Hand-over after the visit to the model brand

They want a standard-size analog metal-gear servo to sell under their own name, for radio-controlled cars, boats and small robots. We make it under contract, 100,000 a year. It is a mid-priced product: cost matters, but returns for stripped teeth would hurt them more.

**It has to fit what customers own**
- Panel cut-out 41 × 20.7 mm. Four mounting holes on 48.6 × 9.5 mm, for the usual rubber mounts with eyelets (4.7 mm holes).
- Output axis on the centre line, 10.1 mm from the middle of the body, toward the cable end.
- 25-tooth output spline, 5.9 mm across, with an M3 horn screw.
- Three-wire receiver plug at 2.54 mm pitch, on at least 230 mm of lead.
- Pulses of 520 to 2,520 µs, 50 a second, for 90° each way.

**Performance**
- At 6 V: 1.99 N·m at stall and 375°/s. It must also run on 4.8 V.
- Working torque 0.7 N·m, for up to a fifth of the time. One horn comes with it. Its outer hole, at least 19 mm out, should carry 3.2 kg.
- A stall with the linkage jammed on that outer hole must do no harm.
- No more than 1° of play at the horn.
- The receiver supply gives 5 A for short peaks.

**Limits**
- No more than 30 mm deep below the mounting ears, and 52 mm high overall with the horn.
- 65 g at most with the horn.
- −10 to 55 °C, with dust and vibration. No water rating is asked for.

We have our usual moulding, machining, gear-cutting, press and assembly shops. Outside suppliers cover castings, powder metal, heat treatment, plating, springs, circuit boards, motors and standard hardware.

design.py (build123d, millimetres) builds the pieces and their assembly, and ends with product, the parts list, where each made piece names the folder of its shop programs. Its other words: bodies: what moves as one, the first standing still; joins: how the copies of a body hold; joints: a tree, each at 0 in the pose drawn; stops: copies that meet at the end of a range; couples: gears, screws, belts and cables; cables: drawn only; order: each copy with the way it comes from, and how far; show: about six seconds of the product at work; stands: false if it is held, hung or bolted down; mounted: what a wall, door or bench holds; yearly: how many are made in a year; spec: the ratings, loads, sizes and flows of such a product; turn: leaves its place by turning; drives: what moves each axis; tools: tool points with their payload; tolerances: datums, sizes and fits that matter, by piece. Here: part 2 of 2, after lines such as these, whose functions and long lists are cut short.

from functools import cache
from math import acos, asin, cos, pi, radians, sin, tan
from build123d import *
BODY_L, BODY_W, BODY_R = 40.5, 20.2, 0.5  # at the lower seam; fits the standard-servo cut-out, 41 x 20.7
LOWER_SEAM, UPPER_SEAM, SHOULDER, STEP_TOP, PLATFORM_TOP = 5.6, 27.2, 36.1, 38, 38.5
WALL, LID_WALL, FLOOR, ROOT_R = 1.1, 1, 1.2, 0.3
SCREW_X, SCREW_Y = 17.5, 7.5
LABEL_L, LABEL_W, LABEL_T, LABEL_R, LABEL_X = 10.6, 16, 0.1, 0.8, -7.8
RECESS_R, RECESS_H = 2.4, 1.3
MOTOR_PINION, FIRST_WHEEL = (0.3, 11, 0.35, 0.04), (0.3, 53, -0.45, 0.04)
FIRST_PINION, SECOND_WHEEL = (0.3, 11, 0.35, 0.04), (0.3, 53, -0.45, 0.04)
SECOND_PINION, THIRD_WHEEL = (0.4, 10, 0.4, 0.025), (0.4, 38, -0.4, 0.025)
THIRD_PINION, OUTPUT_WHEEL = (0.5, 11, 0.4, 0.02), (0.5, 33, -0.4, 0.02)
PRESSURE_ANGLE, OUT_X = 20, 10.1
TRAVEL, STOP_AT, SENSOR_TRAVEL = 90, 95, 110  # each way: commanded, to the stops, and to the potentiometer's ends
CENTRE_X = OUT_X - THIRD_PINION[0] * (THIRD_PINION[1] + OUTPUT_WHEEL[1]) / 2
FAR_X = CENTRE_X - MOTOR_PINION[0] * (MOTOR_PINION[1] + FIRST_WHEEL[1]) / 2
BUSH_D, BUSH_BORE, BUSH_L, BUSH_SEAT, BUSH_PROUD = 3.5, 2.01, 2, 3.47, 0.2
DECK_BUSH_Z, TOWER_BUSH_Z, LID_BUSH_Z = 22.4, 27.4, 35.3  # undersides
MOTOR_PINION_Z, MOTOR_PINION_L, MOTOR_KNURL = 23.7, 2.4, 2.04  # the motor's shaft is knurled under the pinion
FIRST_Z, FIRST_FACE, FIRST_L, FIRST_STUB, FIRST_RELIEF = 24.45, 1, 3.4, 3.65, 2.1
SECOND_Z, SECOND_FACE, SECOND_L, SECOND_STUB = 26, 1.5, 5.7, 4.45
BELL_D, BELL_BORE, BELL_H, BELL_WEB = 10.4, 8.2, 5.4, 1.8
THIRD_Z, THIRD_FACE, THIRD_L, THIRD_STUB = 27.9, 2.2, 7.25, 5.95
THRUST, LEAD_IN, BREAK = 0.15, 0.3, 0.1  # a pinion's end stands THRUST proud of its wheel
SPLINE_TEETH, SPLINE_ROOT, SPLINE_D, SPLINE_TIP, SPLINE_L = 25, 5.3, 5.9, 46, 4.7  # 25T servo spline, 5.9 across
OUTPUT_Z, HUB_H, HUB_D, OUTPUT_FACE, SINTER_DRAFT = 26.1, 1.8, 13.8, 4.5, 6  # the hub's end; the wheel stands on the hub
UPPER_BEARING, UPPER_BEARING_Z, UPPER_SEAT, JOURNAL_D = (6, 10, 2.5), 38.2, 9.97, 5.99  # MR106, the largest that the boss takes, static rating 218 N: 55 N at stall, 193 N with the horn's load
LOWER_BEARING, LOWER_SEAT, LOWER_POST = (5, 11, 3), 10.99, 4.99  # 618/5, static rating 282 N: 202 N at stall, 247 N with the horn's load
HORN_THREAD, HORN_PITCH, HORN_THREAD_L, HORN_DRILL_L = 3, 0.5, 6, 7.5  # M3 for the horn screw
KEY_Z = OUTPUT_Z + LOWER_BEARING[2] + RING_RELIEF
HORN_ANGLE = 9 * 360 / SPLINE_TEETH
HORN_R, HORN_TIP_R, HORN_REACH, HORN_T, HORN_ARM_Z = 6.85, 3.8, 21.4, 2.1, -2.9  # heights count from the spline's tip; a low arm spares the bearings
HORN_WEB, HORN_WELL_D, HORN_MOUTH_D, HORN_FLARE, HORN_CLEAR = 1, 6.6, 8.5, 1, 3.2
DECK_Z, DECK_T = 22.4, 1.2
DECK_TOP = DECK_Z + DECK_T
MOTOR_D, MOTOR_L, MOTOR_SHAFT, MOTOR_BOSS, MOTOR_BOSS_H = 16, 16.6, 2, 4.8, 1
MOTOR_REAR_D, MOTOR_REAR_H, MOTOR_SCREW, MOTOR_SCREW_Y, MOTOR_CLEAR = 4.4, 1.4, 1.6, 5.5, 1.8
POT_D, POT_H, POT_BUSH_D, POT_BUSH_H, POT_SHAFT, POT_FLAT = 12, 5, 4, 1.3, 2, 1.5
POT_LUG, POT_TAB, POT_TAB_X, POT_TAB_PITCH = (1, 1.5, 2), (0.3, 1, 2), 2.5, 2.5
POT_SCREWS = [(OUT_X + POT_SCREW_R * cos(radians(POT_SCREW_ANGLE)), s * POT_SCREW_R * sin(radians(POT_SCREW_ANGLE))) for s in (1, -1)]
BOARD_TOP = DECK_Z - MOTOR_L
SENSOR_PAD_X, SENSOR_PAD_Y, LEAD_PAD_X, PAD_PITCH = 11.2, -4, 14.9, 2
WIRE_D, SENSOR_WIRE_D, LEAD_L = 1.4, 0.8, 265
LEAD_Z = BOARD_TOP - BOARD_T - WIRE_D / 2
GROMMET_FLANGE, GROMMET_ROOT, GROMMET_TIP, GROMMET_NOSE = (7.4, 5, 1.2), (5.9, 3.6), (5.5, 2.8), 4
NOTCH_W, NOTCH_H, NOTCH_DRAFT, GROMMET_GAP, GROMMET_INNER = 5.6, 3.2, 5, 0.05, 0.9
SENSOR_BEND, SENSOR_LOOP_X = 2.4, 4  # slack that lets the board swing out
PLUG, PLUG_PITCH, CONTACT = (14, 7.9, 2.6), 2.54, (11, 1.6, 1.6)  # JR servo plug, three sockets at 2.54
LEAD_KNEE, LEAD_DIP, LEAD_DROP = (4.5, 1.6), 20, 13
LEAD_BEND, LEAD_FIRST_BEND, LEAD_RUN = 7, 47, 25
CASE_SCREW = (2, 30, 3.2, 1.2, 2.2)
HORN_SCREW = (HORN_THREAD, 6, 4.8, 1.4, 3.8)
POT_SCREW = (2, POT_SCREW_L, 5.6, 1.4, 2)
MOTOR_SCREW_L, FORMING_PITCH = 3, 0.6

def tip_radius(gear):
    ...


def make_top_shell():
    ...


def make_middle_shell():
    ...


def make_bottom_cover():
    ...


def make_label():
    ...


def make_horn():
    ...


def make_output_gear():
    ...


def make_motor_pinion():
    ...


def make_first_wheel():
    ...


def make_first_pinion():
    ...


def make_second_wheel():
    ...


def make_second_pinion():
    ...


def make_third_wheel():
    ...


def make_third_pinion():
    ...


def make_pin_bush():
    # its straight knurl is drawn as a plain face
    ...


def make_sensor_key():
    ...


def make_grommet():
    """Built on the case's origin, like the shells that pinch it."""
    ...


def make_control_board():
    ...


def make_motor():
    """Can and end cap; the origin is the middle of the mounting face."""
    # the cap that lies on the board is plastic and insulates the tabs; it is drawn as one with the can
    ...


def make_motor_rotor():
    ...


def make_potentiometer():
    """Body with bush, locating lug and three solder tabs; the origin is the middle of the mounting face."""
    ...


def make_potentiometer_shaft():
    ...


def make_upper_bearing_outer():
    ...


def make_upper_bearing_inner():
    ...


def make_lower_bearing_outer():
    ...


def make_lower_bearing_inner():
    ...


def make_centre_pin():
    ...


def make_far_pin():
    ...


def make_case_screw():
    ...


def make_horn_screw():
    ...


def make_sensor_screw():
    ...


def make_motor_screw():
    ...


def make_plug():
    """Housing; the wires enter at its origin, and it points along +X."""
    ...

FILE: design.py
def make_plug_contact():
    with BuildPart() as contact:
        Box(*CONTACT, align=(Align.MIN, Align.CENTER, Align.CENTER))
        with Locations((CONTACT[0], 0, 0)):
            Box(6, 0.64, 0.64, align=(Align.MAX, Align.CENTER, Align.CENTER), mode=Mode.SUBTRACT)
    return contact.part


GROMMET_END = BODY_L / 2 + GROMMET_GAP + GROMMET_FLANGE[2] + GROMMET_NOSE
LAST_RUN = LEAD_L - (LEAD_FIRST_BEND - GROMMET_END) - 3.5 * pi * LEAD_BEND - (5 * LEAD_RUN - LEAD_BEND)
PLUG_AT = (LEAD_FIRST_BEND + 7 * LEAD_BEND, LEAD_RUN - LAST_RUN, PLUG[2] / 2)
CONTACT_AT = PLUG[0] - 1 - CONTACT[0]


def lead_wire(k, finish):
    """One wire of the flat lead, k places to the left of the middle one."""
    floor, r, x = WIRE_D / 2, LEAD_BEND, LEAD_FIRST_BEND
    way = [(BODY_L / 2 - WALL - GROMMET_INNER, 0, LEAD_Z, 0), (GROMMET_END, 0, LEAD_Z, 0), (GROMMET_END + LEAD_KNEE[0], 0, LEAD_Z - LEAD_KNEE[1], 0),
           (GROMMET_END + LEAD_DROP, 0, floor, 0), (x, 0, floor, 0), (x + r, r, floor, 90)]
    for fold, side in enumerate((1, -1, 1)):
        middle = x + 2 * r * (fold + 1)
        way += [(middle - r, side * LEAD_RUN, floor, 90 * side), (middle, side * (LEAD_RUN + r), floor, 0), (middle + r, side * LEAD_RUN, floor, -90 * side)]
    way.append((PLUG_AT[0], PLUG_AT[1] + 8, floor, -90))
    through = [["case", [LEAD_PAD_X - 1, k * PAD_PITCH, LEAD_Z], [1, 0, 0]]]
    for px, py, pz, heading in way:
        dx, dy = cos(radians(heading)), sin(radians(heading))
        dz = -tan(radians(LEAD_DIP)) if floor < pz < LEAD_Z else 0
        through.append(["case", [px - k * WIRE_D * dy, py + k * WIRE_D * dx, pz], [dx, dy, dz]])
    through.append(["case", [PLUG_AT[0] + k * PLUG_PITCH, PLUG_AT[1] - CONTACT_AT, PLUG_AT[2]], [0, -1, 0]])
    return {"d": WIRE_D, "finish": finish, "through": through}


def sensor_wire(k, finish):
    """From a tab of the potentiometer, in a loop, to its hole in the board."""
    tab_x, tab_y, top, pad_y, r = OUT_X + POT_TAB_X, k * POT_TAB_PITCH, DECK_Z - POT_H - POT_TAB[2], SENSOR_PAD_Y + k * PAD_PITCH, SENSOR_BEND
    middle, down, back, out = (tab_y + pad_y) / 2, [0, 0, -1], [-1, 0, 0], [1, 0, 0]
    way = [((tab_x, tab_y, top), down), ((tab_x - r, tab_y, top - r), back), ((SENSOR_LOOP_X, middle, top - r), back),
           ((SENSOR_LOOP_X - r, middle, (top + BOARD_TOP) / 2), down), ((SENSOR_LOOP_X, middle, BOARD_TOP + r), out),
           ((SENSOR_PAD_X - r, pad_y, BOARD_TOP + r), out), ((SENSOR_PAD_X, pad_y, BOARD_TOP), down)]
    return {"d": SENSOR_WIRE_D, "finish": finish, "through": [["case", list(point), heading] for point, heading in way]}


if __name__ == "__main__":
    pin_bush, case_screw, sensor_screw, motor_screw, plug_contact = make_pin_bush(), make_case_screw(), make_sensor_screw(), make_motor_screw(), make_plug_contact()
    over, plug_place = (180, 0, 0), Location(PLUG_AT, (0, 0, -90))
    assembly = Compound(children=[
        Location((0, 0, 0)) * make_middle_shell(),  # Middle shell-1
        Location((0, 0, 0)) * make_top_shell(),  # Top shell-1
        Location((0, 0, 0)) * make_bottom_cover(),  # Bottom cover-1
        *[Location((sx * SCREW_X, sy * SCREW_Y, RECESS_H), over) * case_screw for sx in (1, -1) for sy in (1, -1)],  # Case screw
        Location((LABEL_X, 0, PLATFORM_TOP - LABEL_T)) * make_label(),  # Label-1
        Location((CENTRE_X, 0, DECK_BUSH_Z)) * pin_bush,  # Pin bush-1
        Location((FAR_X, 0, TOWER_BUSH_Z)) * pin_bush,  # Pin bush-2
        Location((CENTRE_X, 0, LID_BUSH_Z)) * pin_bush,  # Pin bush-3
        Location((FAR_X, 0, LID_BUSH_Z)) * pin_bush,  # Pin bush-4
        Location((CENTRE_X, 0, DECK_BUSH_Z)) * make_centre_pin(),  # Centre pin-1
        Location((FAR_X, 0, TOWER_BUSH_Z)) * make_far_pin(),  # Far pin-1
        Location((FAR_X, 0, DECK_Z)) * make_motor(),  # Motor-1
        Location((FAR_X, 0, DECK_Z)) * make_motor_rotor(),  # Motor rotor-1
        *[Location((FAR_X, s * MOTOR_SCREW_Y, DECK_TOP)) * motor_screw for s in (1, -1)],  # Motor screw, thread lock
        Location((FAR_X, 0, MOTOR_PINION_Z)) * make_motor_pinion(),  # Motor pinion-1
        Location((CENTRE_X, 0, FIRST_Z + THRUST)) * make_first_wheel(),  # First wheel-1
        Location((CENTRE_X, 0, FIRST_Z)) * make_first_pinion(),  # First pinion-1
        Location((FAR_X, 0, SECOND_Z)) * make_second_wheel(),  # Second wheel-1
        Location((FAR_X, 0, SECOND_Z + BELL_H - BELL_WEB - THRUST), (0, 0, 180 / SECOND_PINION[1])) * make_second_pinion(),  # Second pinion-1
        Location((CENTRE_X, 0, THIRD_Z + THIRD_L - THRUST), over) * make_third_wheel(),  # Third wheel-1
        Location((CENTRE_X, 0, THIRD_Z + THIRD_L), over) * make_third_pinion(),  # Third pinion-1
        Location((OUT_X, 0, OUTPUT_Z)) * make_output_gear(),  # Output gear-1
        Location((OUT_X, 0, UPPER_BEARING_Z)) * make_upper_bearing_outer(),  # Upper bearing outer-1
        Location((OUT_X, 0, UPPER_BEARING_Z)) * make_upper_bearing_inner(),  # Upper bearing inner-1
        Location((OUT_X, 0, OUTPUT_Z)) * make_lower_bearing_outer(),  # Lower bearing outer-1
        Location((OUT_X, 0, OUTPUT_Z)) * make_lower_bearing_inner(),  # Lower bearing inner-1
        Location((OUT_X, 0, KEY_Z)) * make_sensor_key(),  # Sensor key-1
        Location((OUT_X, 0, DECK_Z)) * make_potentiometer(),  # Potentiometer-1
        Location((OUT_X, 0, DECK_Z)) * make_potentiometer_shaft(),  # Potentiometer shaft-1
        *[Location((x, y, DECK_Z - POT_H), over) * sensor_screw for x, y in POT_SCREWS],  # Sensor screw
        Location((0, 0, BOARD_TOP), over) * make_control_board(),  # Control board-1
        Location((0, 0, 0)) * make_grommet(),  # Grommet-1
        Location((OUT_X, 0, SPLINE_TIP), (0, 0, HORN_ANGLE)) * make_horn(),  # Horn-1
        Location((OUT_X, 0, SPLINE_TIP + HORN_WEB)) * make_horn_screw(),  # Horn screw-1
        plug_place * make_plug(),  # Plug-1
        *[plug_place * Location((CONTACT_AT, k * PLUG_PITCH, 0)) * plug_contact for k in (-1, 0, 1)],  # Plug contact
    ])

UP, DOWN, STALL = [0, 0, 1], [0, 0, -1], 1.99
OUTER_HOLE = [OUT_X + HORN_REACH * cos(radians(HORN_ANGLE)), HORN_REACH * sin(radians(HORN_ANGLE)), SPLINE_TIP + HORN_ARM_Z + HORN_T]
CASE_FINISH, SEAT_POSITION = "#34333a plastic", 0.125
MOTOR_NAME = "brushed DC motor 16 x 18, 6 V, 19000 rpm, 11 mNm and 3.9 A at stall, knurled 2 mm shaft"
POT_NAME = f"servo potentiometer 12 mm, 5 kOhm linear, {2 * SENSOR_TRAVEL} deg"
PLUG_NAME = "JR servo plug, 3 crimp sockets at 2.54 mm, 3 A"


def male(screw, pitch):
    return [{"male": True, "d": screw[0], "pitch": pitch, "from": [0, 0, 0], "to": [0, 0, -screw[1]]}]


def upright(name, moves, x, z, **more):
    return {"name": name, "type": "hinge", "on": "case", "moves": moves, "at": [x, 0, z], "axis": UP, **more}


def mesh(follows, drive, small, large, between):
    return {"follows": follows, "drive": drive, "ratio": -large[1] / small[1], "between": between}


product = {
    "name": "Standard analog metal-gear servo",
    "yearly": 100000,
    "pieces": {
        "Top shell": {"folder": "top_shell", "material": "PA6-GF30", "finish": CASE_FINISH},
        "Middle shell": {"folder": "middle_shell", "material": "PA6-GF30", "finish": CASE_FINISH},
        "Bottom cover": {"folder": "bottom_cover", "material": "PA6-GF30", "finish": CASE_FINISH},
        "Horn": {"folder": "horn", "material": "PA6-GF30", "finish": "#33333e plastic"},
        "Label": {"folder": "label", "material": "PET", "finish": "#2a78d8 plastic"},
        "Grommet": {"folder": "grommet", "material": "TPE", "finish": "black rubber"},
        "Sensor key": {"folder": "sensor_key", "material": "PA6", "finish": "white plastic"},
        "Output gear": {"folder": "output_gear", "material": "sintered steel", "finish": "nickel"},
        "Third wheel": {"folder": "third_wheel", "material": "case-hardening steel 16MnCr5", "finish": "steel"},
        "Third pinion": {"folder": "third_pinion", "material": "case-hardening steel 16MnCr5", "finish": "steel"},
        "Second wheel": {"folder": "second_wheel", "material": "brass C360", "finish": "brass"},
        "Second pinion": {"folder": "second_pinion", "material": "case-hardening steel 16MnCr5", "finish": "steel"},
        "First wheel": {"folder": "first_wheel", "material": "brass C360", "finish": "brass"},
        "First pinion": {"folder": "first_pinion", "material": "phosphor bronze", "finish": "bronze"},
        "Motor pinion": {"folder": "motor_pinion", "material": "brass C360", "finish": "brass"},
        "Pin bush": {"folder": "pin_bush", "material": "brass C360", "finish": "brass"},
        "Control board": {"folder": "control_board", "material": "FR4", "finish": "green plastic"},
        "Motor": {"bought": MOTOR_NAME, "material": "steel", "finish": "zinc steel", "grams": 12,
                  "threads": [{"male": False, "d": MOTOR_SCREW, "pitch": 0.35, "from": [0, s * MOTOR_SCREW_Y, 0], "to": [0, s * MOTOR_SCREW_Y, 0.4 - MOTOR_SCREW_L]} for s in (1, -1)]},
        "Motor rotor": {"bought": MOTOR_NAME, "material": "steel", "finish": "steel", "grams": 4.5},
        "Potentiometer": {"bought": POT_NAME, "material": "steel", "finish": "zinc steel", "grams": 1.6},
        "Potentiometer shaft": {"bought": POT_NAME, "material": "brass", "finish": "brass", "grams": 0.4},
        "Upper bearing outer": {"bought": "ball bearing MR106, 6 x 10 x 2.5, static rating 218 N", "material": "bearing steel 100Cr6", "finish": "steel", "grams": 0.35},
        "Upper bearing inner": {"bought": "ball bearing MR106, 6 x 10 x 2.5, static rating 218 N", "material": "bearing steel 100Cr6", "finish": "steel", "grams": 0.2},
        "Lower bearing outer": {"bought": "open ball bearing 618/5, 5 x 11 x 3, static rating 282 N", "material": "bearing steel 100Cr6", "finish": "steel", "grams": 0.8},
        "Lower bearing inner": {"bought": "open ball bearing 618/5, 5 x 11 x 3, static rating 282 N", "material": "bearing steel 100Cr6", "finish": "steel", "grams": 0.35},
        "Centre pin": {"bought": "hardened and ground dowel pin 2 x 15", "material": "bearing steel 100Cr6", "finish": "steel", "grams": 0.37},
        "Far pin": {"bought": "hardened and ground dowel pin 2 x 10", "material": "bearing steel 100Cr6", "finish": "steel", "grams": 0.24},
        "Motor screw, thread lock": {"bought": "ISO7045 M1.6x3"},
        "Case screw": {"bought": "thread-forming screw for plastics 2 x 30, six-lobe pan head", "material": "steel", "finish": "#6c686a steel", "grams": 0.7, "threads": male(CASE_SCREW, -FORMING_PITCH)},
        "Sensor screw": {"bought": "thread-forming screw for plastics 2 x 5, six-lobe washer head", "material": "steel", "finish": "zinc steel", "grams": 0.25, "threads": male(POT_SCREW, -FORMING_PITCH)},
        "Horn screw": {"bought": "machine screw M3 x 6, six-lobe low head, thread lock patch", "material": "steel", "finish": "blackened steel", "grams": 0.45, "threads": male(HORN_SCREW, HORN_PITCH)},
        "Plug": {"bought": PLUG_NAME, "material": "PA6", "finish": "black plastic", "grams": 0.25},
        "Plug contact": {"bought": PLUG_NAME, "material": "brass", "finish": "brass", "grams": 0.08},
    },
    "bodies": {
        "case": ["Middle shell-1"],
        "output": ["Output gear-1", "Upper bearing inner-1", "Lower bearing outer-1", "Sensor key-1", "Potentiometer shaft-1", "Horn-1", "Horn screw-1"],
        "third gear": ["Third wheel-1", "Third pinion-1"],
        "second gear": ["Second wheel-1", "Second pinion-1"],
        "first gear": ["First wheel-1", "First pinion-1"],
        "rotor": ["Motor rotor-1", "Motor pinion-1"],
    },
    "joins": [
        # The bushes hold by their knurl; the motor pinion by the shaft's; the other pinions by their stub teeth.
        ["Pin bush-1", "Middle shell-1", "press"], ["Pin bush-2", "Middle shell-1", "press"],
        ["Pin bush-3", "Top shell-1", "press"], ["Pin bush-4", "Top shell-1", "press"],
        ["Motor pinion-1", "Motor rotor-1", "press"], ["First pinion-1", "First wheel-1", "press"],
        ["Second pinion-1", "Second wheel-1", "press"], ["Third pinion-1", "Third wheel-1", "press"],
        ["Sensor key-1", "Output gear-1", "press"], ["Sensor key-1", "Potentiometer shaft-1", "press"], ["Horn-1", "Output gear-1", "press"],
        ["Upper bearing outer-1", "Top shell-1", "press"], ["Lower bearing outer-1", "Output gear-1", "press"],
        ["Control board-1", "Motor-1", "solder"], ["Label-1", "Top shell-1", "glue"],
    ],
    "joints": [
        upright("output", "output", OUT_X, UPPER_BEARING_Z, range=[-TRAVEL, TRAVEL]),
        upright("third gear", "third gear", CENTRE_X, THIRD_Z + THIRD_L / 2),
        upright("second gear", "second gear", FAR_X, SECOND_Z + BELL_H),
        upright("first gear", "first gear", CENTRE_X, FIRST_Z + FIRST_L / 2),
        upright("rotor", "rotor", FAR_X, DECK_Z),
    ],
    # The stops lie 5 deg beyond the last command; the trimmed amplifier errs by 2 deg there, and overshoots by 1.5.
    "stops": [{"joint": "output", "at": s * STOP_AT, "between": ["Output gear-1", "Top shell-1"]} for s in (1, -1)],
    "couples": [
        mesh("third gear", "output", THIRD_PINION, OUTPUT_WHEEL, ["Third pinion-1", "Output gear-1"]),
        mesh("second gear", "third gear", SECOND_PINION, THIRD_WHEEL, ["Second pinion-1", "Third wheel-1"]),
        mesh("first gear", "second gear", FIRST_PINION, SECOND_WHEEL, ["First pinion-1", "Second wheel-1"]),
        mesh("rotor", "first gear", MOTOR_PINION, FIRST_WHEEL, ["Motor pinion-1", "First wheel-1"]),
    ],
    "drives": [{"joint": "output", "by": ["Motor-1", "Motor rotor-1"], "rated": 0.7, "peak": STALL, "speed": 375, "brake": False}],
    "tools": [{"on": "Horn-1", "at": OUTER_HOLE, "payload_kg": 3.2}],
    # Supply: 4.8 to 6 V, 3.7 A at stall, from the receiver by the red (+) and brown (-) wires, 22 AWG, to J1.
    # The plug bears 3 A for good; a stall, which the motor too bears only for seconds, is over that.
    # U2 therefore limits the current to 4.3 A, and after 2 s above 1.6 A cuts it back to 0.5 A until the drive stops or reverses.
    # Amplifier's rail: 3.3 V, 3 mA, from U3. It puts 0.5 V across the potentiometer's ends, by the thin red and black wires, at RV1.
    # Motor: bridge Q1 to Q4, parts for 5 A lasting and 20 A in pulses, driven by U2; its two tabs are soldered through the board at M1.
    # Inputs of U1: the command pulse by the orange wire (520 to 2520 us, 50 a second), the potentiometer's wiper by the thin white wire.
    # There is no brake, fan or stop button: the drive ends when the pulses do.
    "cables": [lead_wire(1, "#5c3538 plastic"), lead_wire(0, "#e0283c plastic"), lead_wire(-1, "#f58a3c plastic"),
               sensor_wire(1, "black plastic"), sensor_wire(0, "white plastic"), sensor_wire(-1, "red plastic")],
    "order": [
        {"put": ["Middle shell-1"]},
        {"put": ["Pin bush-1", "Pin bush-2"], "from": UP, "travel": 10},
        {"group": "motor", "steps": [{"put": ["Motor-1", "Motor rotor-1"]}, {"put": ["Motor pinion-1"], "from": UP, "travel": 5}]},
        {"put": ["@motor"], "from": DOWN, "travel": 25},
        {"put": ["Motor screw, thread lock-1", "Motor screw, thread lock-2"], "from": UP, "travel": 12},
        {"group": "first gear", "steps": [{"put": ["First wheel-1"]}, {"put": ["First pinion-1"], "from": UP, "travel": 5}]},
        {"put": ["@first gear"], "turn": {"at": [CENTRE_X - tip_radius(FIRST_WHEEL), 0, FIRST_Z + THRUST + FIRST_FACE], "axis": [0, -1, 0], "angle": 18},
         "path": [[3, 0, 1], [0, 0, 10]]},
        {"put": ["Centre pin-1", "Far pin-1"], "from": UP, "travel": 12},
        {"group": "second gear", "steps": [{"put": ["Second wheel-1"]}, {"put": ["Second pinion-1"], "from": UP, "travel": 5}]},
        {"put": ["@second gear"], "from": UP, "travel": 14},
        {"put": ["Potentiometer-1", "Potentiometer shaft-1"], "from": DOWN, "travel": 30},
        {"put": ["Sensor screw-1", "Sensor screw-2"], "from": DOWN, "travel": 20},
        {"group": "output", "steps": [
            {"put": ["Output gear-1"]},
            {"put": ["Sensor key-1"], "from": DOWN, "travel": 6},
            {"put": ["Lower bearing outer-1", "Lower bearing inner-1"], "from": DOWN, "travel": 5}]},
        # The sensor stands at neutral, its flat toward the stop lug.
        {"put": ["@output"], "from": UP, "travel": 14},
        {"group": "third gear", "steps": [{"put": ["Third pinion-1"]}, {"put": ["Third wheel-1"], "from": UP, "travel": 5}]},
        {"put": ["@third gear"], "from": UP, "travel": 18},
        {"group": "lid", "steps": [
            {"put": ["Top shell-1"]},
            {"put": ["Pin bush-3", "Pin bush-4"], "from": DOWN, "travel": 12},
            {"put": ["Upper bearing outer-1", "Upper bearing inner-1"], "from": DOWN, "travel": 15}]},
        {"put": ["@lid"], "from": UP, "travel": 20},
        # Grommet and plug hang on the lead, which is already soldered to the board, as are the sensor's wires; the motor's tabs are soldered now.
        {"put": ["Control board-1", "Grommet-1", "Plug-1", "Plug contact-1", "Plug contact-2", "Plug contact-3"], "from": DOWN, "travel": 8},
        # Neutral is set on the board's trimmer before the cover goes on.
        {"put": ["Bottom cover-1"], "from": DOWN, "travel": 10},
        {"put": [f"Case screw-{k}" for k in (1, 2, 3, 4)], "from": DOWN, "travel": 33},
        {"put": ["Label-1"], "from": UP, "travel": 8},
        {"put": ["Horn-1"], "from": UP, "travel": 8},
        {"put": ["Horn screw-1"], "from": UP, "travel": 10},
    ],
    "show": [{"move": {"output": TRAVEL}, "seconds": 1.2}, {"move": {"output": -TRAVEL}, "seconds": 2.2}, {"move": {"output": 30}, "seconds": 1.6}, {"move": {"output": 0}, "seconds": 1}],
    # The seats of pins, bearings and motor set the gears' centres.
    "tolerances": {
        "Middle shell": {"datums": [[0, BODY_W / 2 - LID_WALL / 2 - 0.2, UPPER_SEAM], [CENTRE_X, 0, DECK_BUSH_Z + 1], [OUT_X + LOWER_POST / 2, 0, OUTPUT_Z + 1]],
                         "features": [{"at": [OUT_X + LOWER_POST / 2, 0, OUTPUT_Z + 1], "position": SEAT_POSITION},
                                      {"at": [FAR_X, 0, TOWER_BUSH_Z + 1], "d": BUSH_SEAT, "position": SEAT_POSITION},
                                      {"at": [FAR_X - MOTOR_BOSS / 2 - 0.02, 0, DECK_Z + DECK_T / 2], "position": SEAT_POSITION}]},
        "Top shell": {"datums": [[0, BODY_W / 2 - LID_WALL / 2 - 0.2, UPPER_SEAM], [OUT_X, 0, UPPER_BEARING_Z + 1], [CENTRE_X, 0, LID_BUSH_Z + 1]],
                      "features": [{"at": [CENTRE_X, 0, LID_BUSH_Z + 1], "d": BUSH_SEAT, "position": SEAT_POSITION},
                                   {"at": [FAR_X, 0, LID_BUSH_Z + 1], "d": BUSH_SEAT, "position": SEAT_POSITION}]},
    },
    "stands": False,
    "mounted": ["Top shell-1"],
    "spec": {"grams": 57.9, "volts": 6, "watts": 22, "celsius": [-10, 55],
             "loads": [{"joint": "output", "newton_metres": STALL},
                       {"on": "Horn-1", "newtons": 1000 * STALL / HORN_REACH, "way": [-sin(radians(HORN_ANGLE)), cos(radians(HORN_ANGLE)), 0], "at": OUTER_HOLE}]},
}
